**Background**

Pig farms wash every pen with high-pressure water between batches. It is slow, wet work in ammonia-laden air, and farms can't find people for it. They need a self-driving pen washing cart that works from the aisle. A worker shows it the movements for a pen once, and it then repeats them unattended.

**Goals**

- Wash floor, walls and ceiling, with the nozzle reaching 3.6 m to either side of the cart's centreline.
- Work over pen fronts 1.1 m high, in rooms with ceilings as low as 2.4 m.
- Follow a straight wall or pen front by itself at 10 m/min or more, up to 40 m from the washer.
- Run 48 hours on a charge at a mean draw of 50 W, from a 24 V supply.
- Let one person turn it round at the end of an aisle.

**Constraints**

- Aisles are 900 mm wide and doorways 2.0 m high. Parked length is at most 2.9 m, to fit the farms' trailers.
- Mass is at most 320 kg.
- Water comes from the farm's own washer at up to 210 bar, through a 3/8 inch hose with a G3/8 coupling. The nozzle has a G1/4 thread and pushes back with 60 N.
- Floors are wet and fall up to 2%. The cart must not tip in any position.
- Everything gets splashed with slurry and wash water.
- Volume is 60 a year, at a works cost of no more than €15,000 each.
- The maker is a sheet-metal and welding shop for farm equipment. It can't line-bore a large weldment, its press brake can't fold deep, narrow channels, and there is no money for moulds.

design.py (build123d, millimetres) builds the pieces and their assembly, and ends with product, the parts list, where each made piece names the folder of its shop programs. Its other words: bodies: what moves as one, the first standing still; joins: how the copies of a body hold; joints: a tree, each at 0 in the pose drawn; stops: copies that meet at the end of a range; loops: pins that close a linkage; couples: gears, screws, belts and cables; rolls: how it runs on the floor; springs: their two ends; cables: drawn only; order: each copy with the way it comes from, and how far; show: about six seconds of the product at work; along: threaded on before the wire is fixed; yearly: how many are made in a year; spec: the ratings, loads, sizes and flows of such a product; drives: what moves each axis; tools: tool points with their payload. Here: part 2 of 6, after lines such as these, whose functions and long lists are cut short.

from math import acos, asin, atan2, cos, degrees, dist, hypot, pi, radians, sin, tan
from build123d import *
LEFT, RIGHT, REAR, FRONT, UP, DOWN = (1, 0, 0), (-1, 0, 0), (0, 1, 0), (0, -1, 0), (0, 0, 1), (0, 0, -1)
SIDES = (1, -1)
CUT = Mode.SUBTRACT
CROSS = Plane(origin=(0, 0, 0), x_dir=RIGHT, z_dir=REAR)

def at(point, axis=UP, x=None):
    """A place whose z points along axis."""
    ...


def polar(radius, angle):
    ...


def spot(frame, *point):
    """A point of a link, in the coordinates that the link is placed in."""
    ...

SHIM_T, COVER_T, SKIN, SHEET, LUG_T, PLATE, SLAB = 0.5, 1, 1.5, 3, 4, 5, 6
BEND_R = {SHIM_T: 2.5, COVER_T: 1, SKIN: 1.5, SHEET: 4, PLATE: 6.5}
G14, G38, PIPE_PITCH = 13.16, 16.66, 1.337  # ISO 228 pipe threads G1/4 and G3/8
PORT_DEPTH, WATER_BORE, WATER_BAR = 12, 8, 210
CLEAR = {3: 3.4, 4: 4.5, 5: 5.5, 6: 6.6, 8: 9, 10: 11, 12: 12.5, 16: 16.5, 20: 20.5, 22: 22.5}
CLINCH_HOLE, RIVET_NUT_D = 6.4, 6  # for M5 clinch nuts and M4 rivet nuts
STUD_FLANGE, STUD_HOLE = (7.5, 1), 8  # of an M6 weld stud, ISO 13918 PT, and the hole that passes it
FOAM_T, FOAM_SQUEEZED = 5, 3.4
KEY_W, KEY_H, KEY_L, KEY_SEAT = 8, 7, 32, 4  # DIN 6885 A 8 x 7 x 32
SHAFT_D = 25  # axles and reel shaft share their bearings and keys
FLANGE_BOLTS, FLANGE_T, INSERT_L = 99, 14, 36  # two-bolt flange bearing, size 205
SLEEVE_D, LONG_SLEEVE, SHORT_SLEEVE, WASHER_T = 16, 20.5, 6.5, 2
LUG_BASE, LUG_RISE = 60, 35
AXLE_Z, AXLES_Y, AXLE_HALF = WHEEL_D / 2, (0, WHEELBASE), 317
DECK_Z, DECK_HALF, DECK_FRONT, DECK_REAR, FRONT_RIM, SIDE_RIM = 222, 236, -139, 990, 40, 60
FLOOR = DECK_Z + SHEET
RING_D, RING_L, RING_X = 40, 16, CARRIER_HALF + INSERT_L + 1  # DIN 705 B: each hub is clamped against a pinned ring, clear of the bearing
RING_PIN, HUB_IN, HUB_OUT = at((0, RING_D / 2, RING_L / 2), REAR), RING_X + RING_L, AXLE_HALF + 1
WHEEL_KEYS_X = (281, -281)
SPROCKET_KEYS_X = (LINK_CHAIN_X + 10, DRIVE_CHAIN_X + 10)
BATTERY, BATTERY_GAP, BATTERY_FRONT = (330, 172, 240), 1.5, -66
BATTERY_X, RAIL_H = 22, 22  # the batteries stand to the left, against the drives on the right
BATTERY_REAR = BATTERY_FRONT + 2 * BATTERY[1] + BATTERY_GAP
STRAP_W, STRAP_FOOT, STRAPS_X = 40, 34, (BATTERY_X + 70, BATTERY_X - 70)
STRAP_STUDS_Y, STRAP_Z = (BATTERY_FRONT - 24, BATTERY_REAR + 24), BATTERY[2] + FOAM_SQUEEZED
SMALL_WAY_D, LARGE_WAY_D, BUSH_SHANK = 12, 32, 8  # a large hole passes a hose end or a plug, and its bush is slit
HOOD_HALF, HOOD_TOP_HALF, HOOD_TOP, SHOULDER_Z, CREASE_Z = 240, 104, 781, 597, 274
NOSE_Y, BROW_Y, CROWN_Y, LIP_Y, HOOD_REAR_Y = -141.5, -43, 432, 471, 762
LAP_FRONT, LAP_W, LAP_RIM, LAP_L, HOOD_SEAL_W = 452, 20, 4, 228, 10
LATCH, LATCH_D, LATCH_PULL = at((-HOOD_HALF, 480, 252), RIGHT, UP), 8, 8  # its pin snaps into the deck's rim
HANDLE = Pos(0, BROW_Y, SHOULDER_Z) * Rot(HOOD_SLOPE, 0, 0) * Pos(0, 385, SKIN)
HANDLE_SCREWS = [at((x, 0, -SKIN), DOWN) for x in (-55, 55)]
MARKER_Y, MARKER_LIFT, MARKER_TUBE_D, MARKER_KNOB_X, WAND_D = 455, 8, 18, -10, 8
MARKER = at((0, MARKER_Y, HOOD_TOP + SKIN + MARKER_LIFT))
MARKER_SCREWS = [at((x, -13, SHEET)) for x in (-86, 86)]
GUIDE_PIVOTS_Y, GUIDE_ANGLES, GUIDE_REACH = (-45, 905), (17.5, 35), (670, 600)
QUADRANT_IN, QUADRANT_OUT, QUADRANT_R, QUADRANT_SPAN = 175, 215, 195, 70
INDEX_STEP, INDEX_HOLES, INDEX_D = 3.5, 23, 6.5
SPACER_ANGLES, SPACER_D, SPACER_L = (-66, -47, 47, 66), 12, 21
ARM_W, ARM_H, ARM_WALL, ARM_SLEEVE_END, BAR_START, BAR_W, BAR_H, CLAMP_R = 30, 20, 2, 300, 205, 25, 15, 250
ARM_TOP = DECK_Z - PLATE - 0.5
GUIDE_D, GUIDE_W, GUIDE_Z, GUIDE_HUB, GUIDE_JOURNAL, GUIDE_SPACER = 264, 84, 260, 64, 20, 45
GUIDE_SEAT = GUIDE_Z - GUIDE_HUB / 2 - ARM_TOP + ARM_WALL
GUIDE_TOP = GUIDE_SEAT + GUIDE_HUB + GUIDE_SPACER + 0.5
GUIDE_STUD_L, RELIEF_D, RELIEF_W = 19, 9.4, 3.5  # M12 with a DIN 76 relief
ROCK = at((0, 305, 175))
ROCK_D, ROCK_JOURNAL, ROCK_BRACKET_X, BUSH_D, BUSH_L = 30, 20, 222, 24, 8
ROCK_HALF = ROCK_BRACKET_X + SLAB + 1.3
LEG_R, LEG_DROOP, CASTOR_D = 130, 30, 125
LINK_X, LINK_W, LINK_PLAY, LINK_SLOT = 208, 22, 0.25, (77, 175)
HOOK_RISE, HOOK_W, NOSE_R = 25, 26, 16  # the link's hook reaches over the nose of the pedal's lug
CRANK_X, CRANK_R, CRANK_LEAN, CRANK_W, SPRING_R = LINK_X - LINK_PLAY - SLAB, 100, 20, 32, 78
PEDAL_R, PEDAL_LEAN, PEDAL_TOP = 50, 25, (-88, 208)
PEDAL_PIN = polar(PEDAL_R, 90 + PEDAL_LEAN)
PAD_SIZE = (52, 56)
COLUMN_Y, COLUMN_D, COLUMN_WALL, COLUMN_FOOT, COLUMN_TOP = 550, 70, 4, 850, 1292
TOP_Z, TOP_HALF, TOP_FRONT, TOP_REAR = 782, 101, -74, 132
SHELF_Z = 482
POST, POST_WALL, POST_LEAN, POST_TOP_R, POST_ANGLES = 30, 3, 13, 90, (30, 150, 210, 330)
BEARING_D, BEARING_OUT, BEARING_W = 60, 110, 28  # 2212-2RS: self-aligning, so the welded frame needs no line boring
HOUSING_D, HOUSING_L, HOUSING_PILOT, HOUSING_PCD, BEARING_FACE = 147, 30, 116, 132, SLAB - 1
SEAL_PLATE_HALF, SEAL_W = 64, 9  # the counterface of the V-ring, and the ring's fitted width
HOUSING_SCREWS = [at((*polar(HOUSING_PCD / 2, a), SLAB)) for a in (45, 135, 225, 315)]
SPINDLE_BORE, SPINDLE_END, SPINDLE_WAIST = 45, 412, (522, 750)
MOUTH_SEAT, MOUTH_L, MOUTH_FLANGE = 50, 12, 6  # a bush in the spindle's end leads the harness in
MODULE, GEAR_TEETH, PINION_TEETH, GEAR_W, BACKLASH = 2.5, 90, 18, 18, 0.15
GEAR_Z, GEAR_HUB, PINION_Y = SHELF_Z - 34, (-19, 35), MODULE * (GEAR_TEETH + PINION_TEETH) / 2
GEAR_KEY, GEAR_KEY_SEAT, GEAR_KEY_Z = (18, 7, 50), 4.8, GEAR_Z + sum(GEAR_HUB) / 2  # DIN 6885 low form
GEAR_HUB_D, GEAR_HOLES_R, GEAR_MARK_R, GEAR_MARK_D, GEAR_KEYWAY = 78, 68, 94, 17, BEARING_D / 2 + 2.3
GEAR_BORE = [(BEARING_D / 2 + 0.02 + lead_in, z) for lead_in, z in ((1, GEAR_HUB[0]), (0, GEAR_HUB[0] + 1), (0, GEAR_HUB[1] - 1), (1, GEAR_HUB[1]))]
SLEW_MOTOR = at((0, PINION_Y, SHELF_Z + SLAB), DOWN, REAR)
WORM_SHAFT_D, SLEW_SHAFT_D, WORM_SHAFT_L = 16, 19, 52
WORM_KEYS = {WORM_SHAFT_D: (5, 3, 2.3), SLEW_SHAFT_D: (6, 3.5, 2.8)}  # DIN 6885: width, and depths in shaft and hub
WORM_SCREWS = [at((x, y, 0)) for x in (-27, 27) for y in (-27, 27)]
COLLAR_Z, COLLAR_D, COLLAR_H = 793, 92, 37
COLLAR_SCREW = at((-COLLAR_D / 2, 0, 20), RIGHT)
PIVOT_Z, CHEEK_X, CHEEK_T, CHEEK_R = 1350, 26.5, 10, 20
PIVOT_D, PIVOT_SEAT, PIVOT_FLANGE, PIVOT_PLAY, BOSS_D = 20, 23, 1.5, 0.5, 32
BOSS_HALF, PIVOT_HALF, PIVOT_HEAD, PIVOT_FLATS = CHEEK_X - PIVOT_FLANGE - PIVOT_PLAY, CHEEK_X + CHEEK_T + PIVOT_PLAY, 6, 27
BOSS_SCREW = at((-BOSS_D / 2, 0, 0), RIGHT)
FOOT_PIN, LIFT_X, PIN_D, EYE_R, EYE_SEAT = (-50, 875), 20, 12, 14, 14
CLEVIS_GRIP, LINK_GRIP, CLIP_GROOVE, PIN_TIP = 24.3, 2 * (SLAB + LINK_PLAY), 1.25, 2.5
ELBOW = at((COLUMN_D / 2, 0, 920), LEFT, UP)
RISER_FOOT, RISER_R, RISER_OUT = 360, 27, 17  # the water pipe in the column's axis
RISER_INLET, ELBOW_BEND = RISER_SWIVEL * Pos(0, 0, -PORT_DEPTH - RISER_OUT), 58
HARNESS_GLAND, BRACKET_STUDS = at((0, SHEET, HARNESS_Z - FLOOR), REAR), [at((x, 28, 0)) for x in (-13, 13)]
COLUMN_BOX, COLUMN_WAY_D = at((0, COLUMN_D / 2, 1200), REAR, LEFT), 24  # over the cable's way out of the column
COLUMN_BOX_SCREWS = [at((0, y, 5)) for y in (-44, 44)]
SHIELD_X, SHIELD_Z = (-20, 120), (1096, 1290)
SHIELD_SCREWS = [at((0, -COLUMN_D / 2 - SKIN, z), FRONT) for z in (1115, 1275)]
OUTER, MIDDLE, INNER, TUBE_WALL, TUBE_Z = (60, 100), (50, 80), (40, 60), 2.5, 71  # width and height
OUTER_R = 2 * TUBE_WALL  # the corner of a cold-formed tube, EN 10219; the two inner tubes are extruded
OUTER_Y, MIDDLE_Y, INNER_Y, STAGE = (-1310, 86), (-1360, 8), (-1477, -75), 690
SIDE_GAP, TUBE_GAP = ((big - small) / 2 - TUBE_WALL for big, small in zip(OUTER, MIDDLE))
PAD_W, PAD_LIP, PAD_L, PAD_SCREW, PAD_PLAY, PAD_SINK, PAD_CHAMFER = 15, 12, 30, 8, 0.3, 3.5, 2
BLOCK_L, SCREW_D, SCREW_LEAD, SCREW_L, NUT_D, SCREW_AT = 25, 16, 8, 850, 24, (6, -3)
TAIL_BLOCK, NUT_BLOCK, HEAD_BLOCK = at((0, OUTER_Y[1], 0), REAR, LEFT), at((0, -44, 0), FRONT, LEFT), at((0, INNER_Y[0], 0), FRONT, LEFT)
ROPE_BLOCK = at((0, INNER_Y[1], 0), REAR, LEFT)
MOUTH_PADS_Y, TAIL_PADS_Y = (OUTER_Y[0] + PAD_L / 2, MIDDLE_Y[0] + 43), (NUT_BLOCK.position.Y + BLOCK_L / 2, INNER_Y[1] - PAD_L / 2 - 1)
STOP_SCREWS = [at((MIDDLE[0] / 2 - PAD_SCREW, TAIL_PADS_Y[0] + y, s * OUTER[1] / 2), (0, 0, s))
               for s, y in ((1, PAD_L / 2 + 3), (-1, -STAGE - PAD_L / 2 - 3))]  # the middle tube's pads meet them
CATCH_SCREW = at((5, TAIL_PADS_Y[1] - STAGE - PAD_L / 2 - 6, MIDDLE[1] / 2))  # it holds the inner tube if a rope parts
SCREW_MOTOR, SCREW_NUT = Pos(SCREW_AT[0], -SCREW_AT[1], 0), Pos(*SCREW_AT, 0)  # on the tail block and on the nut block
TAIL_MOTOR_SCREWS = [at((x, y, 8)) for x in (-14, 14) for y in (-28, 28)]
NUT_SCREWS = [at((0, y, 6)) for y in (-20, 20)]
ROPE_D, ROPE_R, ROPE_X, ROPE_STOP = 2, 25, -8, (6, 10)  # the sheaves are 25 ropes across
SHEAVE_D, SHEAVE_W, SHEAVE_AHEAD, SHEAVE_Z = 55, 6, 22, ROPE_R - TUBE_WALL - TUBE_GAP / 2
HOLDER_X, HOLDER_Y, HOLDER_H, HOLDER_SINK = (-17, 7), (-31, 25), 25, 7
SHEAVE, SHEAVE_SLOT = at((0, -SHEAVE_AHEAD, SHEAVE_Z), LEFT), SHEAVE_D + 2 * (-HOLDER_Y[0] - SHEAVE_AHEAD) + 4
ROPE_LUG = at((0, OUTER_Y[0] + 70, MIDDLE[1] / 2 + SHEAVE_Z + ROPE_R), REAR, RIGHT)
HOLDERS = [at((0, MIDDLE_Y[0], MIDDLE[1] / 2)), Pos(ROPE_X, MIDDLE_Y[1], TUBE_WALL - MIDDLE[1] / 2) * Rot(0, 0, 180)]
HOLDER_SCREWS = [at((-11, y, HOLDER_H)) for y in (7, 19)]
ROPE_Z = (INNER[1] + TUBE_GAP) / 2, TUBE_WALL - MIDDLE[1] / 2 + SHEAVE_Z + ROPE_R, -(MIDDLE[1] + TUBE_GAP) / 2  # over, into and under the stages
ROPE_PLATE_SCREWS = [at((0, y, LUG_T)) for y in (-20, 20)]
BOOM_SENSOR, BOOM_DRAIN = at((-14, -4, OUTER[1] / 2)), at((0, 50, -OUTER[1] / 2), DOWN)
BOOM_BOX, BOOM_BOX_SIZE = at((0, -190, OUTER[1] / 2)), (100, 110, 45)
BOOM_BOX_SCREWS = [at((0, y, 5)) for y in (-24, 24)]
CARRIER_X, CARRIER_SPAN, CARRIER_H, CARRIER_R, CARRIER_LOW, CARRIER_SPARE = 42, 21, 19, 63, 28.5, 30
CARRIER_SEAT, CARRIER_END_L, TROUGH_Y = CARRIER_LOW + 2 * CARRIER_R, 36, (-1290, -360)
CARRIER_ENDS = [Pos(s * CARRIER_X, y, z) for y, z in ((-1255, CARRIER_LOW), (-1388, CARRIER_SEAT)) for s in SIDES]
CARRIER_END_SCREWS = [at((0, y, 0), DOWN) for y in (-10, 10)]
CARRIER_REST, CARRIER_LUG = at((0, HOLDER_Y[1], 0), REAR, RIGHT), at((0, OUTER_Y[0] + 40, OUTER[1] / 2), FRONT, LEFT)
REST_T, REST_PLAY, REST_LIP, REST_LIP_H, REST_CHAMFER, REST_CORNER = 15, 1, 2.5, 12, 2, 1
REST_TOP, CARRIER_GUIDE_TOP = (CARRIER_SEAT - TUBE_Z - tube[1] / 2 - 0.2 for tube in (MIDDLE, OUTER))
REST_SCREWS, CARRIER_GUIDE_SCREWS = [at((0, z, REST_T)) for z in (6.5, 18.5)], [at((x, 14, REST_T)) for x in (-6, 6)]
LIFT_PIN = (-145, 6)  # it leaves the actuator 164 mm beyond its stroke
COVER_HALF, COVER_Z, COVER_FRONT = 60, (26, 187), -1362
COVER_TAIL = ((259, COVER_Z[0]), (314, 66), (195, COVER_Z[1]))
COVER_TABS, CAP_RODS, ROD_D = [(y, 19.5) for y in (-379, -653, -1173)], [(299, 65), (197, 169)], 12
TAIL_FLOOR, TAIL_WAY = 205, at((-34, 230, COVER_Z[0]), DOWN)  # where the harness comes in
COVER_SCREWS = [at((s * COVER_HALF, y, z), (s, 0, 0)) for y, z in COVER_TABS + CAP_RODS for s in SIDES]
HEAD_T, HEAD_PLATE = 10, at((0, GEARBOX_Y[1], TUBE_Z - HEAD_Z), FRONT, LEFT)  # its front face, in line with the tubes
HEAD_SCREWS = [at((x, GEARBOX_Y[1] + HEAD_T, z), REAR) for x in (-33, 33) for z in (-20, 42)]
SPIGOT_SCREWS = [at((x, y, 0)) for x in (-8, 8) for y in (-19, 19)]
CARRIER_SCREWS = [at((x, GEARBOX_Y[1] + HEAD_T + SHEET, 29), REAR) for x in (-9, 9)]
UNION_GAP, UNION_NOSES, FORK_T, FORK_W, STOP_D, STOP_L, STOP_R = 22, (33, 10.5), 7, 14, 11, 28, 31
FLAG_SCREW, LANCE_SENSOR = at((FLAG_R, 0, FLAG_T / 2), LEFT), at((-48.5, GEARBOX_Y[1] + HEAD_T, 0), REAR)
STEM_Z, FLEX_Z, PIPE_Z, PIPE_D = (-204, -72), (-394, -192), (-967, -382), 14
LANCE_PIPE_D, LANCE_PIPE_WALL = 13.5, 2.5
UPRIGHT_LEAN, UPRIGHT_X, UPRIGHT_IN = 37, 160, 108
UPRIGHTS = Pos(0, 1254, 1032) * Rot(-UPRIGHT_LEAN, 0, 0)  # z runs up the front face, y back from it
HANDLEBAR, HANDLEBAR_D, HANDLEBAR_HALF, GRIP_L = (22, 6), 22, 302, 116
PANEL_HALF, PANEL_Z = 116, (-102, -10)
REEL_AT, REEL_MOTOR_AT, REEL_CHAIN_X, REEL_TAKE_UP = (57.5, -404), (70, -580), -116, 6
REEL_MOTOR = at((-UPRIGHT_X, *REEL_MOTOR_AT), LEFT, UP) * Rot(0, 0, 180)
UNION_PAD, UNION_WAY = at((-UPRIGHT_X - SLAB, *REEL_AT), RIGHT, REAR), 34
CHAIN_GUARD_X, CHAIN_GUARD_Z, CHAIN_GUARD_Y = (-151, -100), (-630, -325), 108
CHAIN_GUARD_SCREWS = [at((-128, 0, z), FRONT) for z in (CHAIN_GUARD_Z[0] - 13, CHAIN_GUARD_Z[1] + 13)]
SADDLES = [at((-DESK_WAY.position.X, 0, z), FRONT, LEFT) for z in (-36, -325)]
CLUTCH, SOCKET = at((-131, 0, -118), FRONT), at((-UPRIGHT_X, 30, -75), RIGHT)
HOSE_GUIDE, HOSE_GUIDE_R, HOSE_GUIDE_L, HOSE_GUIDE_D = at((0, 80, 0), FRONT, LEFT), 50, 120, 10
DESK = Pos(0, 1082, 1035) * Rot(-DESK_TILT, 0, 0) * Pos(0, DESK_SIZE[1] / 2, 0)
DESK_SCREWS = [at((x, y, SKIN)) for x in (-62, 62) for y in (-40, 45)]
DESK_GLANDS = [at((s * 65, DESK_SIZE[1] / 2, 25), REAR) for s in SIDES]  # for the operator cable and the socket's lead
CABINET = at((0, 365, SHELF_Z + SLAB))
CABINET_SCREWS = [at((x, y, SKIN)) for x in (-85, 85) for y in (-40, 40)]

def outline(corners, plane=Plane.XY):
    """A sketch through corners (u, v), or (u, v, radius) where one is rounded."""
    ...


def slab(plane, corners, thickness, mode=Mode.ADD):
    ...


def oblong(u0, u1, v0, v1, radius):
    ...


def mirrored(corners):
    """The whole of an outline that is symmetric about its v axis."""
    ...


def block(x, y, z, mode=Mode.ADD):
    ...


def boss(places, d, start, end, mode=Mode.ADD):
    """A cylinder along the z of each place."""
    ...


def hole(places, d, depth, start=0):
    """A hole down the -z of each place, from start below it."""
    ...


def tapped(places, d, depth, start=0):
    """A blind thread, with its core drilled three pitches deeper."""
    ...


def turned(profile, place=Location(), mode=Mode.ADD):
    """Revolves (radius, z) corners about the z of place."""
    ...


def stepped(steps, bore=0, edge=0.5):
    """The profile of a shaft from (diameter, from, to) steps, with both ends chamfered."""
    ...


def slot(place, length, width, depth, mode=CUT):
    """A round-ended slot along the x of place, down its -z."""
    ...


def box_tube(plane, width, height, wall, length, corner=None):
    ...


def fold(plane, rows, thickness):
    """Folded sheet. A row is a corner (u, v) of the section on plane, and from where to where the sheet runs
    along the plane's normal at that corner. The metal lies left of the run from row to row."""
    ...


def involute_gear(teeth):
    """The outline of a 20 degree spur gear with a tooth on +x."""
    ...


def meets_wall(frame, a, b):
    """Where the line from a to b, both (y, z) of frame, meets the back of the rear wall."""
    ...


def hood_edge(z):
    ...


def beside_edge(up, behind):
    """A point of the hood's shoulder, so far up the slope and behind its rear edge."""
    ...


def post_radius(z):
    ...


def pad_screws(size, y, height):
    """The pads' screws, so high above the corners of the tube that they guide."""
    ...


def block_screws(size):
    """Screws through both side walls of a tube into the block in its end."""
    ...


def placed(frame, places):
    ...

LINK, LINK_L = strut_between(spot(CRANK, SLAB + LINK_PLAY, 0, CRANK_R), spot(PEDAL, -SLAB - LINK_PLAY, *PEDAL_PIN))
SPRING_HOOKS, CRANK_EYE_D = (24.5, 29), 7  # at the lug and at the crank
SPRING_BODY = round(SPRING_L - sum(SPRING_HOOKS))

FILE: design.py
def make_shoulder_seal():
    """It turns up at the front to meet the front seal, and shows a little behind the hood's edge."""
    high, low, foot = -4, -4 - HOOD_SEAL_W, 6 - LAP_L
    with BuildPart() as part:
        slab(Plane.XY.offset(-FOAM_T / 2), [(LAP_FRONT, low), (LAP_FRONT, high + 2), (LAP_FRONT + HOOD_SEAL_W, high + 2), (LAP_FRONT + HOOD_SEAL_W, high),
                                            beside_edge(high, LAP_RIM), beside_edge(foot, LAP_RIM), beside_edge(foot, -HOOD_SEAL_W),
                                            beside_edge(low, -HOOD_SEAL_W)], FOAM_T)
    return part.part


def make_front_lap():
    """A gutter under the hood's lip, which drains on to the shoulder laps."""
    plate, floor = COLUMN_Y + TOP_FRONT, HOOD_TOP - FOAM_SQUEEZED - SKIN
    with BuildPart() as part:
        fold(Plane.YZ, [(y, z, -TOP_HALF, TOP_HALF) for y, z in ((LAP_FRONT, floor), (plate, floor), (plate, TOP_Z + SLAB))], SKIN)
    return part.part


def make_front_seal():
    with BuildPart() as part:
        block((-TOP_HALF, TOP_HALF), (0, HOOD_SEAL_W), (0, FOAM_T))
    return part.part


def make_shelf():
    reach = post_radius(SHELF_Z + SLAB) - POST / 2 / cos(radians(POST_LEAN))
    seats = [spot(Rot(0, 0, a), reach, side, 0)[:2] for a in (-POST_ANGLES[0], POST_ANGLES[0]) for side in (-22, 22)]
    front = CABINET.position.Y - COLUMN_Y - 55
    with BuildPart() as part:
        slab(Plane.XY, mirrored([(100, front, 10), (100, -125), *seats, (50, PINION_Y + 45, 10)]), SLAB)
        slab(Plane.XY, oblong(-68, 68, front + 22, -100, 12), SLAB, CUT)
        hole(Pos(0, 0, SLAB), HOUSING_PILOT + 0.4, SLAB)
        hole(HOUSING_SCREWS, CLEAR[8], SLAB)
        motor = Pos(0, 0, -SHELF_Z) * SLEW_MOTOR
        boss(motor, 36.4, 0, SLAB, CUT)
        boss(placed(motor, WORM_SCREWS), CLEAR[6], 0, SLAB, CUT)
        hole(placed(Pos(0, -COLUMN_Y, -SHELF_Z) * CABINET, CABINET_SCREWS), 5, 20)
        hole(at((GEAR_MARK_R, 0, SLAB)), 12, SLAB)  # M12 x 1 for the home switch
    return part.part


def upright(side):
    """A tapered angle: the front flange stands on the rear wall, and the side plate lies along it."""
    top, back = HANDLEBAR[1], ((38, HANDLEBAR[1]), (177, -765))
    heel, toe = meets_wall(UPRIGHTS, (0, 0), (0, -700)), meets_wall(UPRIGHTS, *back)
    flat = SHEET + BEND_R[SHEET]
    knee = meets_wall(UPRIGHTS, (flat + 4, 0), (flat + 4, -700))
    section = [(UPRIGHT_IN, 0), (UPRIGHT_X, 0), (UPRIGHT_X, flat + 4)]
    with BuildPart() as part:
        fold(Plane.XY, [(side * u, v, heel[1], top) for u, v in section[::side]], SHEET)
        plate = Plane.YZ.offset(min(side * UPRIGHT_X, side * (UPRIGHT_X - SHEET)))
        slab(plate, [(flat + 4, top), knee, toe, back[0]], SHEET)
        outside = lambda y, z: at((side * UPRIGHT_X, y, z), (side, 0, 0))
        hole(outside(*HANDLEBAR), HANDLEBAR_D, SHEET)
        hole([outside(REEL_AT[0], REEL_AT[1] + s * FLANGE_BOLTS / 2) for s in SIDES], CLEAR[10], SHEET)
        if side > 0:
            hole(SADDLES, CLEAR[5], SHEET)
        else:
            hole(CLUTCH, CLEAR[12], SHEET)
            hole(SOCKET, CLEAR[16], SHEET)
            hole(UNION_PAD, UNION_WAY, SHEET, SLAB)
            hole(UNION_PAD * Pos(STOP_R, 0, 0), CLEAR[6], SHEET, SLAB)
            hole(CHAIN_GUARD_SCREWS, CLEAR[5], SHEET)
            for place, d in [(REEL_MOTOR, 36.4), *((screw, CLEAR[6]) for screw in placed(REEL_MOTOR, WORM_SCREWS))]:
                slot(place, d + REEL_TAKE_UP, d, -SHEET)  # the motor slides to tension the reel's chain
    return part.part


def make_left_upright():
    return upright(1)


def make_right_upright():
    return upright(-1)


def make_union_pad():
    with BuildPart() as part:
        slot(Location(), 2 * STOP_R + 20, 44, SLAB, Mode.ADD)
        hole(Location(), UNION_WAY, SLAB)
        hole(Pos(STOP_R, 0, 0), 6, SLAB)
    return part.part


def make_chain_guard():
    """A hood over the reel's chain; its inner wall is slotted for the sprockets' hubs."""
    (outer, inner), (low, high), bend = CHAIN_GUARD_X, CHAIN_GUARD_Z, BEND_R[SKIN]
    section = [(SHEET, high + 24), (SHEET, high), (CHAIN_GUARD_Y, high), (CHAIN_GUARD_Y, low), (SHEET, low), (SHEET, low - 24)]
    with BuildPart() as part:
        fold(Plane.YZ, [(y, z, outer, inner - bend) for y, z in section], SKIN)
        fold(Plane.XY, [(x, y, low + bend, high - bend) for x, y in ((outer, CHAIN_GUARD_Y), (inner, CHAIN_GUARD_Y), (inner, SHEET + 1))], SKIN)
        for (y, z), width in ((REEL_AT, 50), (REEL_MOTOR_AT, 38 + REEL_TAKE_UP)):
            slot(at((inner + SKIN, 0, z), LEFT, REAR), 2 * y + width, width, SKIN)
        hole(CHAIN_GUARD_SCREWS, CLINCH_HOLE, SKIN, SHEET)
    return part.part


def make_cross_panel():
    with BuildPart() as part:
        fold(Plane.YZ, [(u, v, -PANEL_HALF, PANEL_HALF) for u, v in ((SHEET, PANEL_Z[1]), (SHEET, PANEL_Z[0]), (28, PANEL_Z[0]))], SHEET)
        hole([at((gland.position.X, SHEET, -37), FRONT) for gland in DESK_GLANDS], 30, SHEET)
    return part.part


def make_desk_bracket():
    half, drop = 90, 28

    def to_panel(z):
        depths = [spot(UPRIGHTS.inverse() * DESK, 0, y, z)[1] - SHEET for y in (0, 1)]
        return depths[0] / (depths[0] - depths[1])

    web, tip = (-58, to_panel(-SHEET - BEND_R[SHEET])), (-10, to_panel(-drop))
    with BuildPart() as part:
        fold(CROSS, [(half, -drop, *tip), (half, 0, *web), (-half, 0, *web), (-half, -drop, *tip)], SHEET)
        hole(DESK_SCREWS, CLINCH_HOLE, 10)
    return part.part


def make_handlebar():
    with BuildPart() as part:
        boss(Location(), HANDLEBAR_D, -HANDLEBAR_HALF, HANDLEBAR_HALF)
        boss(Location(), HANDLEBAR_D - 4, -HANDLEBAR_HALF, HANDLEBAR_HALF, CUT)
    return part.part


def make_hood_rest():
    outside = HOOD_HALF + BEND_R[SHEET] + SHEET + 0.5
    with BuildPart() as part:
        fold(CROSS, [(u, v, -12, 12) for u, v in ((-outside, DECK_Z + 22), (-outside, DECK_Z - SHEET), (-205, DECK_Z - SHEET))], SHEET)
    return part.part


def make_pivot_lug():
    with BuildPart() as part:
        slab(Plane.YZ.offset(-LUG_T / 2), mirrored([(LUG_BASE / 2, 0), (LUG_BASE / 2, 6), (11, LUG_RISE + 14, 12)]), LUG_T)
        hole(at((LUG_T / 2, 0, LUG_RISE), LEFT), CLEAR[10], LUG_T)
    return part.part


def make_pedal_lug():
    """Its round nose stops the link's hook."""
    with BuildPart() as part:
        slab(Plane.YZ.offset(-SLAB / 2), [(-30, 0), (12, 0), (12, LUG_RISE), (-NOSE_R, LUG_RISE)], SLAB)
        boss(at((0, 0, LUG_RISE), LEFT), 2 * NOSE_R, -SLAB / 2, SLAB / 2)
        hole(at((SLAB / 2, 0, LUG_RISE), LEFT), CLEAR[10], SLAB)
    return part.part


def make_hose_holder():
    with BuildPart() as part:
        slab(Plane.XZ, mirrored([(20, -26), (20, 18, 16)]), SLAB)
        hole(at((0, 0, 0), REAR), G38, SLAB)
    return part.part


def make_hose_guide():
    with BuildPart() as part:
        with BuildLine() as path:
            Line((HOSE_GUIDE_R, 0), (HOSE_GUIDE_R, HOSE_GUIDE_L))
            CenterArc((0, HOSE_GUIDE_L), HOSE_GUIDE_R, 0, 180)
            Line((-HOSE_GUIDE_R, HOSE_GUIDE_L), (-HOSE_GUIDE_R, 0))
        with BuildSketch(Plane(origin=(HOSE_GUIDE_R, 0, 0), z_dir=REAR)):
            Circle(HOSE_GUIDE_D / 2)
        sweep(path=path.wire())
    return part.part


def make_battery_rail():
    with BuildPart() as part:
        slab(Plane.YZ.offset(-SHEET / 2), [(BATTERY_FRONT + 20, 0), (BATTERY_REAR - 20, 0), (BATTERY_REAR - 20, RAIL_H, 5), (BATTERY_FRONT + 20, RAIL_H, 5)], SHEET)
    return part.part


def make_battery_strap():
    top, front, rear = STRAP_Z + SHEET, BATTERY_FRONT - SHEET - BATTERY_GAP, BATTERY_REAR + SHEET + BATTERY_GAP
    section = [(rear + STRAP_FOOT, SHEET), (rear, SHEET), (rear, top), (front, top), (front, SHEET), (front - STRAP_FOOT, SHEET)]
    with BuildPart() as part:
        fold(Plane.YZ, [(u, v, -STRAP_W / 2, STRAP_W / 2) for u, v in section], SHEET)
        hole([at((0, y, SHEET)) for y in STRAP_STUDS_Y], STUD_HOLE, SHEET)
    return part.part


def make_battery_pad():
    with BuildPart() as part:
        block((-STRAP_W / 2, STRAP_W / 2), (10 - BATTERY[1] / 2, BATTERY[1] / 2 - 10), (0, FOAM_T))
    return part.part


def key_seat(z, diameter=SHAFT_D, depth=KEY_SEAT):
    """The floor of a keyway on the +x side of a shaft along z."""
    return at((diameter / 2 - depth, 0, z), LEFT, UP)


def make_axle():
    with BuildPart() as part:
        boss(Location(), SHAFT_D, -AXLE_HALF, AXLE_HALF)
        for z in WHEEL_KEYS_X + SPROCKET_KEYS_X:
            slot(key_seat(z), KEY_L, KEY_W, -KEY_H)
        hole([at((0, 0, s * RING_X), (0, 0, s), LEFT) * RING_PIN for s in SIDES], 6, RING_D)
        tapped([at((0, 0, s * AXLE_HALF), (0, 0, s)) for s in SIDES], 12, 20)
    return part.part


# ================================================================ hood
def make_hood_front():
    half, top = HOOD_HALF - SKIN, HOOD_TOP_HALF - 0.3
    rows = [(NOSE_Y, DECK_Z, half), (NOSE_Y, CREASE_Z, half), (BROW_Y, SHOULDER_Z, half - 0.3), (CROWN_Y, HOOD_TOP, top), (LIP_Y, HOOD_TOP, top)]
    with BuildPart() as part:
        fold(Plane.YZ, [(y, z, -x, x) for y, z, x in rows], SKIN)
        hole(placed(HANDLE, HANDLE_SCREWS), CLEAR[6], SKIN)
        hole(placed(MARKER, MARKER_SCREWS), CLINCH_HOLE, 20)
    return part.part


def make_left_hood_side():
    x = HOOD_HALF - SKIN
    rows = [(x, DECK_Z, NOSE_Y - SKIN), (x, CREASE_Z, NOSE_Y - SKIN), (x, SHOULDER_Z, BROW_Y + 0.5), (HOOD_TOP_HALF, HOOD_TOP, CROWN_Y + 0.5)]
    with BuildPart() as part:
        fold(CROSS, [(-x, z, front, hood_edge(z)) for x, z, front in rows], SKIN)
    return part.part


def make_right_hood_side():
    with BuildPart() as part:
        add(make_left_hood_side())
        mirror(about=Plane.YZ, mode=Mode.REPLACE)
        hole(LATCH, CLEAR[16], SKIN)
    return part.part


def make_marker_plate():
    with BuildPart() as part:
        slab(Plane.XY, oblong(-100, 100, -26, 16, 3), SHEET)
        hole(MARKER_SCREWS, CLEAR[5], SHEET)
    return part.part


def make_marker_spacer():
    with BuildPart() as part:
        turned(stepped([(12, 0, MARKER_LIFT)], CLEAR[5]))
    return part.part


def make_marker_tube():
    with BuildPart() as part:
        boss(Location(), MARKER_TUBE_D, -74, 64)
        boss(Location(), WAND_D, -74, 64, CUT)
        hole(at((MARKER_TUBE_D / 2, 0, MARKER_KNOB_X), LEFT), 5, MARKER_TUBE_D / 2)
    return part.part


# ================================================================ guide arms
def make_quadrant():
    with BuildPart() as part:
        with BuildSketch():
            with BuildLine():
                for radius in (QUADRANT_IN, QUADRANT_OUT):
                    CenterArc((0, 0), radius, -QUADRANT_SPAN, 2 * QUADRANT_SPAN)
                for s in SIDES:
                    Line(polar(QUADRANT_IN, s * QUADRANT_SPAN), polar(QUADRANT_OUT, s * QUADRANT_SPAN))
            make_face()
            with PolarLocations(QUADRANT_R, INDEX_HOLES, -INDEX_STEP * (INDEX_HOLES // 2), INDEX_STEP * INDEX_HOLES):
                Circle(INDEX_D / 2, mode=CUT)
            with Locations(*[polar(QUADRANT_R, a) for a in SPACER_ANGLES]):
                Circle(4.1, mode=CUT)
        extrude(amount=PLATE)
    return part.part


def make_quadrant_spacer():
    with BuildPart() as part:
        turned(stepped([(8, -4, 0), (SPACER_D, 0, SPACER_L), (8, SPACER_L, SPACER_L + 4)]))
    return part.part


def make_pivot_boss():
    drop = DECK_Z - ARM_TOP - 0.25
    with BuildPart() as part:
        turned(stepped([(28, -drop, 0), (18, 0, SHEET)], 8))
    return part.part


def make_guide_sleeve():
    with BuildPart() as part:
        turned(stepped([(SLEEVE_D - 0.1, 0, LONG_SLEEVE), (24, LONG_SLEEVE, LONG_SLEEVE + WASHER_T)], 8.5, 0.3))
    return part.part


def pivot_sleeve(length):
    with BuildPart() as part:
        turned(stepped([(SLEEVE_D - 0.1, 0, length)], 10.5))
    return part.part


def make_long_sleeve():
    return pivot_sleeve(LONG_SLEEVE)


def make_short_sleeve():
    return pivot_sleeve(SHORT_SLEEVE)


def make_guide_socket():
    with BuildPart() as part:
        box_tube(Plane(origin=(-18, 0, -ARM_H / 2), x_dir=REAR, z_dir=LEFT), ARM_W, ARM_H, ARM_WALL, ARM_SLEEVE_END + 18)
        hole(Location(), SLEEVE_D, ARM_H)
        hole(Pos(QUADRANT_R, 0, 0), INDEX_D, ARM_H)
        hole(at((CLAMP_R, 0, -ARM_H), DOWN), CLEAR[8], ARM_WALL)
    return part.part


def guide_bar(reach):
    with BuildPart() as part:
        block((BAR_START, reach + 20), (-BAR_W / 2, BAR_W / 2), (-ARM_WALL - BAR_H, -ARM_WALL))
        hole(Pos(reach, 0, 0), 14, ARM_H)
    return part.part


def make_front_guide_bar():
    return guide_bar(GUIDE_REACH[0])


def make_rear_guide_bar():
    return guide_bar(GUIDE_REACH[1])


def make_guide_axle():
    with BuildPart() as part:
        turned(stepped([(13.9, 2 - BAR_H, 0), (24, 0, GUIDE_SEAT), (GUIDE_JOURNAL - 0.1, GUIDE_SEAT, GUIDE_TOP),
                        (RELIEF_D, GUIDE_TOP, GUIDE_TOP + RELIEF_W), (12, GUIDE_TOP + RELIEF_W, GUIDE_TOP + GUIDE_STUD_L)], edge=1))
    return part.part


def make_guide_spacer():
    with BuildPart() as part:
        turned(stepped([(30, 0, GUIDE_SPACER)], GUIDE_JOURNAL, 1))
    return part.part


def make_rock_bracket():
    top = DECK_Z - ROCK.position.Z
    with BuildPart() as part:
        slab(Plane.YZ, mirrored([(26, -24, 6), (32, top)]), SLAB)
        hole(at((SLAB, 0, 0), LEFT), BUSH_D + 0.3, SLAB)
        block((0, SLAB), (-ROCK_JOURNAL / 2 - 0.3, ROCK_JOURNAL / 2 + 0.3), (-30, 0), CUT)
    return part.part


def make_rock_shaft():
    shoulder = ROCK_HALF - BUSH_L - 1.6
    with BuildPart() as part:
        turned(stepped([(ROCK_JOURNAL, -ROCK_HALF, -shoulder), (ROCK_D, -shoulder, shoulder), (ROCK_JOURNAL, shoulder, ROCK_HALF)]))
        tapped([at((0, 0, s * ROCK_HALF), (0, 0, s)) for s in SIDES], 12, 20)
    return part.part


def lever(length, width, holes):
    """A flat lever along z, whose eye is welded on the rock shaft."""
    with BuildPart() as part:
        slot(at((SLAB, 0, length / 2), LEFT, UP), length + width, width, SLAB, Mode.ADD)
        boss(at((0, 0, 0), LEFT), ROCK_D + 16, 0, SLAB)
        for z, d in [(0, ROCK_D + 0.2), *holes]:
            hole(at((SLAB, 0, z), LEFT), d, SLAB)
    return part.part


def make_wheel_leg():
    return lever(LEG_R, 32, [(LEG_R, CLEAR[10])])


def make_crank():
    return lever(CRANK_R, CRANK_W, [(CRANK_R, PIN_D), (SPRING_R, CRANK_EYE_D)])

def make_pedal_link():
    """It pulls the wheel down; its hook lets the pedal's pin pass behind the pedal's pivot and below it."""
    eye, leg, knee, top = LINK_W / 2, HOOK_W / 2, LINK_L - PEDAL_R - 25, HOOK_RISE + HOOK_W
    edge = [(-eye, -eye, eye - 1), (-eye, eye, eye - 1), (knee, top), (LINK_L + leg, top, 36), (LINK_L + leg, -leg, leg - 1),
            (LINK_L - leg, -leg, leg - 1), (LINK_L - leg, HOOK_RISE, 14), (knee, HOOK_RISE)]
    with BuildPart() as part:
        slab(Plane(origin=(0, 0, 0), x_dir=UP, z_dir=LEFT), edge, SLAB)
        hole([at((SLAB, 0, z), LEFT) for z in (0, LINK_L)], PIN_D, SLAB)
    return part.part


def make_return_spring():
    return ring(13, 17, 0, SPRING_BODY)


def make_pedal():
    (ry, rz), (ty, tz) = PEDAL_PIN, PEDAL_TOP
    with BuildPart() as part:
        slab(Plane.YZ, [(-12, -20, 14), (26, -8, 14), (-34, 86, 60), (ty + 14, tz - 45, 60), (ty + 10, tz + 18, 8),
                        (ty - 10, tz + 18), (ty - 10, tz - 50, 60), (-64, 76, 60)], SLAB)
        hole(at((SLAB, 0, 0), LEFT), SLEEVE_D + 0.1, SLAB)
        hole(at((SLAB, ry, rz), LEFT), PIN_D, SLAB)
    return part.part


def make_tread_plate():
    with BuildPart() as part:
        slab(Plane.XY, oblong(-PAD_SIZE[0] / 2, PAD_SIZE[0] / 2, -PAD_SIZE[1] / 2, PAD_SIZE[1] / 2, 8), SHEET)
    return part.part


# ================================================================ tower
def make_bearing_housing():
    seat, floor = (BEARING_OUT - 0.03) / 2, BEARING_FACE - BEARING_W  # N7
    r, pilot = HOUSING_D / 2, HOUSING_PILOT / 2
    with BuildPart() as part:
        turned([(seat - 5, 1 - HOUSING_L), (seat - 4, -HOUSING_L), (r - 1, -HOUSING_L), (r, 1 - HOUSING_L), (r, 0), (pilot, 0),
                (pilot, SLAB - 1), (pilot - 1, SLAB), (seat + 1, SLAB), (seat, SLAB - 1), (seat, floor), (seat - 5, floor)])
        hole(HOUSING_SCREWS, 8, HOUSING_L, SLAB)
    return part.part


def make_seal_plate():
    """It closes the upper bearing, and the V-ring's lip runs on it."""
    with BuildPart() as part:
        slab(Plane.XY.offset(SLAB), oblong(-SEAL_PLATE_HALF, SEAL_PLATE_HALF, -SEAL_PLATE_HALF, SEAL_PLATE_HALF, 18), SKIN)
        hole(Pos(0, 0, SLAB + SKIN), COLUMN_D + 2, SKIN)
        boss(HOUSING_SCREWS, CLEAR[8], 0, SKIN, CUT)
    return part.part


def make_spindle():
    """The races slide on its g6 seats, and the shaft nut draws the play out of both bearings."""
    shoulder, (low, high) = TOP_Z + BEARING_FACE, SPINDLE_WAIST
    with BuildPart() as part:
        turned(stepped([(BEARING_D - 0.02, SPINDLE_END, low - 2), (BEARING_D - 1, low, high), (BEARING_D - 0.02, high + 2, shoulder),
                        (COLUMN_D, shoulder, COLUMN_FOOT), (COLUMN_D - 2 * COLUMN_WALL - 0.4, COLUMN_FOOT, COLUMN_FOOT + 12)], SPINDLE_BORE, 1.5))
        boss(Location(), MOUTH_SEAT, SPINDLE_END, SPINDLE_END + MOUTH_L, CUT)
        slot(key_seat(GEAR_KEY_Z, BEARING_D, GEAR_KEY_SEAT), GEAR_KEY[2], GEAR_KEY[0], -GEAR_KEY[1])
    return part.part


def make_spindle_bush():
    """Its flared mouth keeps the harness off the spindle's edge; gear and shaft nut pass over its flange."""
    bore, seat, r, top = SPINDLE_BORE / 2 - 0.5, MOUTH_SEAT / 2 + 0.05, BEARING_D / 2 - 2, MOUTH_L - 0.5
    with BuildPart() as part:
        turned([(bore + 0.5, top), (bore, top - 2), (bore, 4), (r - 2, -MOUTH_FLANGE), (r - 0.5, -MOUTH_FLANGE), (r, 0.5 - MOUTH_FLANGE), (r, 0),
                (seat, 0), (seat, top - 0.5), (seat - 0.5, top)])
    return part.part


def make_harness_bracket():
    top = HARNESS_GLAND.position.Z + 22
    with BuildPart() as part:
        fold(Plane.YZ, [(y, z, -24, 24) for y, z in ((0, top), (0, 0), (40, 0))], SHEET)
        hole(HARNESS_GLAND, CLEAR[20], SHEET)
        boss(BRACKET_STUDS, STUD_HOLE, 0, SHEET, CUT)
    return part.part


def make_slew_gear():
    with BuildPart() as part:
        extrude(involute_gear(GEAR_TEETH), amount=GEAR_W)
        boss(Location(), GEAR_HUB_D, *GEAR_HUB)
        turned([(0, GEAR_HUB[0]), *GEAR_BORE, (0, GEAR_HUB[1])], mode=CUT)
        block((0, GEAR_KEYWAY), (-GEAR_KEY[0] / 2, GEAR_KEY[0] / 2), GEAR_HUB, CUT)
        hole([Pos(*polar(GEAR_HOLES_R, 45 * k), GEAR_W) for k in range(8)], 25, GEAR_W)
        hole(Pos(0, -GEAR_MARK_R, GEAR_W), GEAR_MARK_D, GEAR_W)  # the home switch's mark, wider than its field
    return part.part


def make_slew_pinion():
    hub, width, (key, _, above) = 12, GEAR_W + 2, WORM_KEYS[SLEW_SHAFT_D]
    with BuildPart() as part:
        extrude(Pos(0, 0, hub) * involute_gear(PINION_TEETH), amount=width)
        boss(Location(), 34, 0, hub)
        keyed_bore(SLEW_SHAFT_D, 0, hub + width, key, above)
        hole(at((0, 17, hub / 2), REAR), 6, 17)
    return part.part


def make_collar():
    """Its recess backs the V-ring."""
    bore, r, recess = COLUMN_D / 2 + 0.05, COLLAR_D / 2, TOP_Z + SLAB + SKIN + SEAL_W - COLLAR_Z
    with BuildPart() as part:
        turned([(r - 3, 0), (r + 7, 0), (r + 7, 4), (r, 8), (r, COLLAR_H - 4), (r - 4, COLLAR_H), (bore, COLLAR_H), (bore, recess), (r - 3, recess)])
        hole(COLLAR_SCREW, 5, COLLAR_D / 2)
    return part.part


def make_column():
    with BuildPart() as part:
        boss(Location(), COLUMN_D, COLUMN_FOOT, COLUMN_TOP)
        boss(Location(), COLUMN_D - 2 * COLUMN_WALL, COLUMN_FOOT, COLUMN_TOP, CUT)
        hole(ELBOW, LANCE_PIPE_D + 0.2, 10)
        hole(COLUMN_BOX, COLUMN_WAY_D, 10)
        hole(placed(COLUMN_BOX, COLUMN_BOX_SCREWS), 4, 15)
        hole(SHIELD_SCREWS, 4, 10)
    return part.part


def make_riser():
    """Quarter-inch pipe with G1/4 on both ends; it turns with the column, over a swivel."""
    top, end = ELBOW.position.Z, ELBOW.position.X + RISER_OUT
    with BuildPart() as part:
        with BuildLine(Plane.XZ) as path:
            FilletPolyline((0, RISER_FOOT), (0, top), (end, top), radius=RISER_R)
        with BuildSketch(Plane.XY.offset(RISER_FOOT)):
            Circle(LANCE_PIPE_D / 2)
            Circle(LANCE_PIPE_D / 2 - LANCE_PIPE_WALL, mode=CUT)
        sweep(path=path.wire())
        for place in (at((0, 0, RISER_FOOT)), at((end, 0, top), RIGHT)):
            turned([(G14 / 2, 0), (PIPE_D / 2, 0), (PIPE_D / 2, PORT_DEPTH + 3), (G14 / 2, PORT_DEPTH + 3)], place, CUT)
    return part.part


def make_swivel_fork():
    """It stands on the deck, and keeps the swivel's elbow from turning with the tower."""
    top = spot(RISER_INLET, 0, 0, ELBOW_BEND)[2] - FLOOR + 14
    with BuildPart() as part:
        slab(Plane.YZ, mirrored([(30, 0), (19, top, 4)]), SLAB)
        slot(at((SLAB, 0, top), LEFT, UP), 78, 18.4, SLAB)
    return part.part


def make_column_cap():
    with BuildPart() as part:
        slab(Plane.XY, oblong(-40, 40, -35, 35, 14), SLAB)
    return part.part


def make_fork_cheek():
    foot = COLUMN_TOP + SLAB - PIVOT_Z
    with BuildPart() as part:
        block((0, CHEEK_T), (-CHEEK_R, CHEEK_R), (foot, 0))
        boss(at((0, 0, 0), LEFT), 2 * CHEEK_R, 0, CHEEK_T)
        hole(at((CHEEK_T, 0, 0), LEFT), PIVOT_SEAT, CHEEK_T)
    return part.part


def make_foot_lug():
    back = -FOOT_PIN[0] - (COLUMN_D ** 2 / 4 - (LIFT_X - SLAB / 2) ** 2) ** 0.5
    with BuildPart() as part:
        slab(Plane.YZ.offset(-SLAB / 2), [(-EYE_R, EYE_R, EYE_R), (-EYE_R, -8, EYE_R - 1), (back, -34), (back, EYE_R)], SLAB)
        hole(at((SLAB / 2, 0, 0), LEFT), EYE_SEAT, SLAB)
    return part.part


def make_column_plate():
    with BuildPart() as part:
        slab(Plane.XZ.offset(COLUMN_D / 2), oblong(*SHIELD_X, *SHIELD_Z, 3), SKIN)
        hole(SHIELD_SCREWS, CLEAR[4], SKIN)
    return part.part


def make_pivot_bush():
    with BuildPart() as part:
        turned(stepped([(BUSH_D + 0.06, -BUSH_L, 0), (32, 0, 1)], ROCK_JOURNAL + 0.1, 0.3))
    return part.part


def make_pivot_pin():
    """One pin through cheeks and boss. The washer is drawn against its shoulder; the head has flats, and carries the hose elbow."""
    top = PIVOT_HALF + PIVOT_HEAD
    with BuildPart() as part:
        turned(stepped([(16, -PIVOT_HALF - 14, -PIVOT_HALF), (PIVOT_D - 0.02, -PIVOT_HALF, PIVOT_HALF), (32, PIVOT_HALF, top)], edge=1))
        for s in SIDES:
            block((s * PIVOT_FLATS / 2, s * 20), (-20, 20), (PIVOT_HALF + 0.5, top), CUT)
        tapped(Pos(0, 0, top), 8, 10)
    return part.part


def headed_pin(grip):
    """Its groove takes a DIN 6799 clip of size 10."""
    groove = -grip - CLIP_GROOVE
    with BuildPart() as part:
        turned(stepped([(PIN_D - 0.05, groove - PIN_TIP, groove), (10, groove, -grip), (PIN_D - 0.05, -grip, 0), (18, 0, 3)]))
    return part.part


def make_clevis_pin():
    return headed_pin(CLEVIS_GRIP)


def make_link_pin():
    return headed_pin(LINK_GRIP)


# ================================================================ boom and telescope
def telescope_tube(size, ends, corner=None):
    box_tube(CROSS.offset(ends[0]), *size, TUBE_WALL, ends[1] - ends[0], corner)


def make_outer_tube():
    with BuildPart() as part:
        telescope_tube(OUTER, OUTER_Y, OUTER_R)
        hole(pad_screws(MIDDLE, MOUTH_PADS_Y[0], TUBE_GAP + TUBE_WALL), CLEAR[5], TUBE_WALL)
        hole(placed(TAIL_BLOCK, block_screws(OUTER)), CLEAR[5], TUBE_WALL)
        hole([*STOP_SCREWS, BOOM_DRAIN], CLEAR[6], TUBE_WALL)
        hole(BOOM_SENSOR, 12, TUBE_WALL)
        hole(placed(BOOM_BOX, BOOM_BOX_SCREWS), 4, TUBE_WALL, 5)
    return part.part


def make_rope_lug():
    with BuildPart() as part:
        foot = OUTER[1] / 2 - ROPE_LUG.position.Z
        slab(Plane.XY, mirrored([(12, foot), (8, 8, 4)]), SLAB)
        hole(Pos(0, 0, SLAB), CLEAR[5], SLAB)
    return part.part


def rope_slot(place, length):
    """An open slot in a plate on z = 0, from a rope's place along its x."""
    slot(place * Pos(length / 2, 0, LUG_T), length + ROPE_D + 0.5, ROPE_D + 0.5, LUG_T)


def make_rope_anchor():
    """On the outer tube's mouth; the retracting rope's swaged stop lies before it."""
    with BuildPart() as part:
        slab(Plane.XY, oblong(-7, 7, -TUBE_GAP / 2 - TUBE_WALL - 4, TUBE_GAP / 2 - 1, 1), LUG_T)
        rope_slot(Rot(0, 0, 90), 5)
    return part.part


def make_middle_tube():
    with BuildPart() as part:
        telescope_tube(MIDDLE, MIDDLE_Y)
        hole(pad_screws(INNER, MOUTH_PADS_Y[1], TUBE_GAP + TUBE_WALL) + pad_screws(MIDDLE, TAIL_PADS_Y[0], 0), CLEAR[5], TUBE_WALL)
        hole([holder * screw for holder in HOLDERS for screw in HOLDER_SCREWS], CLEAR[5], TUBE_WALL, HOLDER_H)
        hole(placed(Pos(0, 0, MIDDLE[1] - TUBE_WALL) * HOLDERS[1], HOLDER_SCREWS), 10, TUBE_WALL, HOLDER_H)  # for the driver
        hole(CATCH_SCREW, 5, TUBE_WALL)
    return part.part


def make_inner_tube():
    with BuildPart() as part:
        telescope_tube(INNER, INNER_Y)
        hole(pad_screws(INNER, TAIL_PADS_Y[1], 0) + placed(HEAD_BLOCK, block_screws(INNER)), CLEAR[5], TUBE_WALL)
    return part.part


def corner_pad(inside, outside):
    """It fills the gap between two tubes' corners but for so much at the inner one and at the outer one."""
    side, top = SIDE_GAP - outside, TUBE_GAP - outside
    slab(Plane.XZ.offset(-PAD_L / 2), [(-PAD_W, inside), (inside, inside), (inside, -PAD_LIP), (side, -PAD_LIP), (side, top - PAD_CHAMFER),
                                       (side - PAD_CHAMFER, top), (-PAD_W, top)], PAD_L)
    return at((-PAD_SCREW, 0, top))


def make_pad_shim():
    """Its hole passes the screw of either kind of pad."""
    shift = (SIDE_GAP - SHIM_T) / 2
    with BuildPart() as part:
        fold(Plane.XZ, [(x, z, -PAD_L / 2, PAD_L / 2) for x, z in ((-PAD_W, 0), (0, 0), (0, -PAD_LIP))], SHIM_T)
        hole(Pos(-PAD_SCREW - shift, 0, SHIM_T), CLEAR[5] + 2 * shift, SHIM_T)
    return part.part


def make_slide_pad():
    """Screwed in a tube's mouth from outside: it scrapes its track, and is changed without drawing the tubes."""
    with BuildPart() as part:
        hole(corner_pad(PAD_PLAY, SHIM_T), 5, TUBE_GAP)
    return part.part


def make_tail_pad():
    with BuildPart() as part:
        screw = corner_pad(SHIM_T, PAD_PLAY)
        hole(screw, CLEAR[5], TUBE_GAP)
        hole(screw, 10, PAD_SINK)
    return part.part


def end_block(size, corner=2):
    """A block that plugs a tube."""
    x, y = (v / 2 - TUBE_WALL - 0.1 for v in size)
    slab(Plane.XY.offset(-BLOCK_L), oblong(-x, x, -y, y, corner), BLOCK_L)


def make_tail_block():
    with BuildPart() as part:
        end_block(OUTER, OUTER_R - 1)
        tapped(block_screws(OUTER), 5, 9, TUBE_WALL + 0.1)
        hole(SCREW_MOTOR, 25, BLOCK_L)
        hole(placed(SCREW_MOTOR, TAIL_MOTOR_SCREWS), 5, BLOCK_L, 8)
    return part.part


def make_nut_block():
    with BuildPart() as part:
        end_block(MIDDLE)
        tapped(placed(NUT_BLOCK.inverse(), pad_screws(MIDDLE, TAIL_PADS_Y[0], 0)), 5, 11, TUBE_WALL + 0.1)
        hole(SCREW_NUT, NUT_D, BLOCK_L)
        hole(placed(SCREW_NUT, NUT_SCREWS), 5, BLOCK_L, 6)
        hole(Pos(ROPE_X, ROPE_Z[1], 0), ROPE_STOP[0] + 0.5, BLOCK_L)  # in line with the retracting rope
    return part.part


def make_rope_block():
    """It plugs the inner tube's tail, and carries its pads and the ropes' plate."""
    with BuildPart() as part:
        end_block(INNER)
        tapped(placed(ROPE_BLOCK.inverse(), pad_screws(INNER, TAIL_PADS_Y[1], 0)), 5, 11, TUBE_WALL + 0.1)
        hole(SCREW_MOTOR, SCREW_D + 2, BLOCK_L)
        hole(ROPE_PLATE_SCREWS, 5, BLOCK_L, LUG_T)
        hole(Pos(ROPE_X, -ROPE_Z[1], 0), ROPE_STOP[0] + 0.5, BLOCK_L)  # for the retracting rope's stop
    return part.part


def make_rope_plate():
    """Both ropes pull straight on it by their swaged stops."""
    (x, y), top = (v / 2 - 1 for v in INNER), -INNER[1] / 2 - TUBE_GAP + 1
    with BuildPart() as part:
        slab(Plane.XY, mirrored([(9, top, 1), (9, -y), (x, -y, 3), (x, y, 3)]), LUG_T)
        hole(SCREW_MOTOR * Pos(0, 0, LUG_T), SCREW_D + 2, LUG_T)
        hole(ROPE_PLATE_SCREWS, CLEAR[5], LUG_T)
        rope_slot(Pos(0, -ROPE_Z[0], 0) * Rot(0, 0, -90), 5)
        rope_slot(Pos(ROPE_X, -ROPE_Z[1], 0) * Rot(0, 0, 180), 15)
    return part.part


def make_head_block():
    with BuildPart() as part:
        end_block(INNER)
        tapped(block_screws(INNER), 5, 9, TUBE_WALL + 0.1)
        hole(SPIGOT_SCREWS, 6, BLOCK_L)
    return part.part


def make_nut_plate():
    x, (front, rear) = HOLDER_SCREWS[0].position.X, (screw.position.Y for screw in HOLDER_SCREWS)
    with BuildPart() as part:
        slab(Plane.XY.offset(-TUBE_WALL - LUG_T), oblong(x - 6, x + 6, front - 6, rear + 6, 3), LUG_T)
        hole(HOLDER_SCREWS, 5, 2 * HOLDER_H)
    return part.part


def make_sheave_holder():
    with BuildPart() as part:
        block(HOLDER_X, HOLDER_Y, (0, HOLDER_H))
        slot(at((0, HOLDER_Y[0], HOLDER_H), UP, REAR), SHEAVE_SLOT, SHEAVE_W + 0.5, HOLDER_H)
        boss(SHEAVE, 6, *HOLDER_X, CUT)
        hole(HOLDER_SCREWS, CLEAR[5], HOLDER_H)
        hole(HOLDER_SCREWS, 10, HOLDER_SINK)
        tapped(placed(CARRIER_REST, REST_SCREWS), 5, 12, REST_T)
    return part.part


def make_sheave():
    """Its groove is round, and deeper than the rope is thick."""
    r, w, groove = SHEAVE_D / 2, SHEAVE_W / 2, ROPE_D / 2
    with BuildPart() as part:
        turned([(3.05, -w), (r, -w), (r, w), (3.05, w)])
        turned([(ROPE_R, -groove), (r, -groove), (r, groove), (ROPE_R, groove)], mode=CUT)
        Torus(ROPE_R, groove, mode=CUT)
    return part.part


def saddle_outline(side, top):
    """One chain's saddle, open upward, whose floor lies at top."""
    x, half = side * CARRIER_X, CARRIER_SPAN / 2 + REST_PLAY
    rim = top + REST_LIP_H + 5
    return [(x - half, rim), (x - half, top, REST_CORNER), (x + half, top, REST_CORNER), (x + half, rim)]


def chain_saddles(foot, top, screws):
    """A yoke with a saddle for each energy chain, chamfered at both mouths; the extending rope passes between them."""
    reach = CARRIER_SPAN / 2 + REST_PLAY + REST_LIP
    outer, inner, rim = CARRIER_X + reach, CARRIER_X - reach, top + REST_LIP_H
    with BuildPart() as part:
        slab(Plane.XY, mirrored([(foot, 0.5), (foot, top - 22, 6), (outer, top - 10, 3), (outer, rim), (inner, rim), (inner - 6, top - 6, 4)]), REST_T)
        for s in SIDES:
            slab(Plane.XY, saddle_outline(s, top), REST_T, CUT)
            for face, inward in ((0, REST_CHAMFER), (REST_T, -REST_CHAMFER)):
                extrude(outline(saddle_outline(s, top), Plane.XY.offset(face + inward)), amount=REST_CHAMFER, dir=(0, 0, -inward), taper=-45, mode=CUT)
        hole(screws, CLEAR[5], REST_T)
    return part.part


def make_carrier_rest():
    """It travels with the middle stage, and bears the energy chains' upper runs at half their span."""
    return chain_saddles(7, REST_TOP, REST_SCREWS)


def make_carrier_guide():
    """It stays on the outer tube, and holds both chains clear of the cover's mouth."""
    return chain_saddles(12, CARRIER_GUIDE_TOP, CARRIER_GUIDE_SCREWS)


def make_carrier_lug():
    with BuildPart() as part:
        slab(Plane.XY.offset(-SLAB), mirrored([(12, 0), (12, 22, 4)]), SLAB)
        hole(CARRIER_GUIDE_SCREWS, 5, SLAB, REST_T)
    return part.part


def make_boom_lug():
    """One rail under the outer tube carries the pivot's boss and the lift pin's bush."""
    top, (py, pz), r = TUBE_Z - OUTER[1] / 2, LIFT_PIN, BOSS_D / 2 + 6
    spine = top - 8

    def eye(y, z, r):
        return [(y - r, spine, 3), (y - r, z - r, r - 0.5), (y + r, z - r, r - 0.5), (y + r, spine, 3)]

    with BuildPart() as part:
        slab(Plane.YZ.offset(-SLAB / 2), [(py - 45, top), (py - 45, spine), *eye(py, pz, EYE_R), *eye(0, 0, r), (50, spine), (50, top)], SLAB)
        hole(at((SLAB / 2, 0, 0), LEFT), BOSS_D + 0.3, SLAB)
        hole(at((SLAB / 2, py, pz), LEFT), EYE_SEAT, SLAB)
    return part.part


def make_boom_boss():
    """It is welded through both lugs, and reamed afterwards."""
    with BuildPart() as part:
        turned(stepped([(BOSS_D, -BOSS_HALF, BOSS_HALF)], PIVOT_D, 1))
        hole(BOSS_SCREW, 8, BOSS_D / 2)
    return part.part


def make_left_trough():
    """The energy chain lies on it, and the cover is screwed to its edge. It is only stitch-welded, so that the tube keeps its bore."""
    edge, low = COVER_HALF - COVER_T, COVER_TABS[0][1] - 8
    with BuildPart() as part:
        fold(CROSS, [(-x, z, *TROUGH_Y) for x, z in ((OUTER[0] / 2, CARRIER_LOW), (edge, CARRIER_LOW), (edge, low))], SKIN)
        hole(COVER_SCREWS[:2 * len(COVER_TABS):2], CLINCH_HOLE, SKIN, COVER_T)
        boss(placed(CARRIER_ENDS[0], CARRIER_END_SCREWS), CLEAR[3], 0, SKIN, CUT)
    return part.part


def make_right_trough():
    with BuildPart() as part:
        add(make_left_trough())
        mirror(about=Plane.YZ, mode=Mode.REPLACE)
    return part.part


def make_cover_rod():
    half = COVER_HALF - COVER_T
    with BuildPart() as part:
        boss(Location(), ROD_D, -half, half)
        tapped([at((0, 0, s * half), (0, 0, s)) for s in SIDES], 5, 10)
    return part.part


def cover_half(side, lap, drop):
    """One side of the cover, with a top flange that is lap wide and lies drop below the cover's top."""
    (y, z), u = COVER_TAIL[-1], -side * COVER_HALF
    rows = [(u, z, COVER_FRONT, y) for y, z in COVER_TAIL[:-1]] + [(u + side * step, z - drop, COVER_FRONT, y) for step in (0, lap)]
    screws = COVER_SCREWS[side < 0::2]
    with BuildPart() as part:
        fold(CROSS, rows[::-side], COVER_T)
        for screw in screws[:len(COVER_TABS)]:
            x, y, z = screw.position
            slab(Plane.YZ.offset(min(x, x - side * COVER_T)), [(y - 10, COVER_Z[0]), (y - 10, z - 7, 3), (y + 10, z - 7, 3), (y + 10, COVER_Z[0])], COVER_T)
        hole(screws, CLEAR[5], COVER_T)
    return part.part


def make_boom_cover():
    return cover_half(1, 2 * (COVER_HALF - COVER_T), 0)


def make_boom_cover_side():
    # Lapped under the top and spot-welded, as the brake can't fold so deep a channel
    return cover_half(-1, 20, COVER_T)


def make_tail_cap():
    """Two slopes, welded on the rods that the cover's tail screws go into, and a floor for the harness's bush."""
    half = COVER_HALF - COVER_T - 0.3
    corner, upper = (Vector(p) for p in CAP_RODS)
    up, down = (upper - corner).normalized(), (Vector(COVER_TAIL[0]) - Vector(COVER_TAIL[1])).normalized()
    tip = corner - (up + down).normalized() * (ROD_D / 2 / sin(radians(up.get_angle(down)) / 2))
    heel = tip + down * (COVER_Z[0] + SKIN - tip.Y) / down.Y
    with BuildPart() as part:
        fold(Plane.YZ, [(p.X, p.Y, -half, half) for p in (tip + up * 163, tip, heel, Vector(TAIL_FLOOR, heel.Y))], SKIN)
        hole(TAIL_WAY, LARGE_WAY_D, SKIN)
    return part.part


# ================================================================ head and lance
def make_head_plate():
    with BuildPart() as part:
        slab(Plane.XY.offset(-HEAD_T), oblong(-60, 41, -38, 62, 5), HEAD_T)
        hole(HEAD_PLATE.inverse() * LANCE_SENSOR, 12, HEAD_T)
        boss(placed(HEAD_PLATE.inverse(), HEAD_SCREWS), CLEAR[6], -HEAD_T, 0, CUT)
        hole(placed(HEAD_PLATE.inverse(), CARRIER_SCREWS), 5, HEAD_T, SHEET)
        hole(SPIGOT_SCREWS, CLEAR[6], HEAD_T)
        hole(SPIGOT_SCREWS, 11, 6.5)
    return part.part
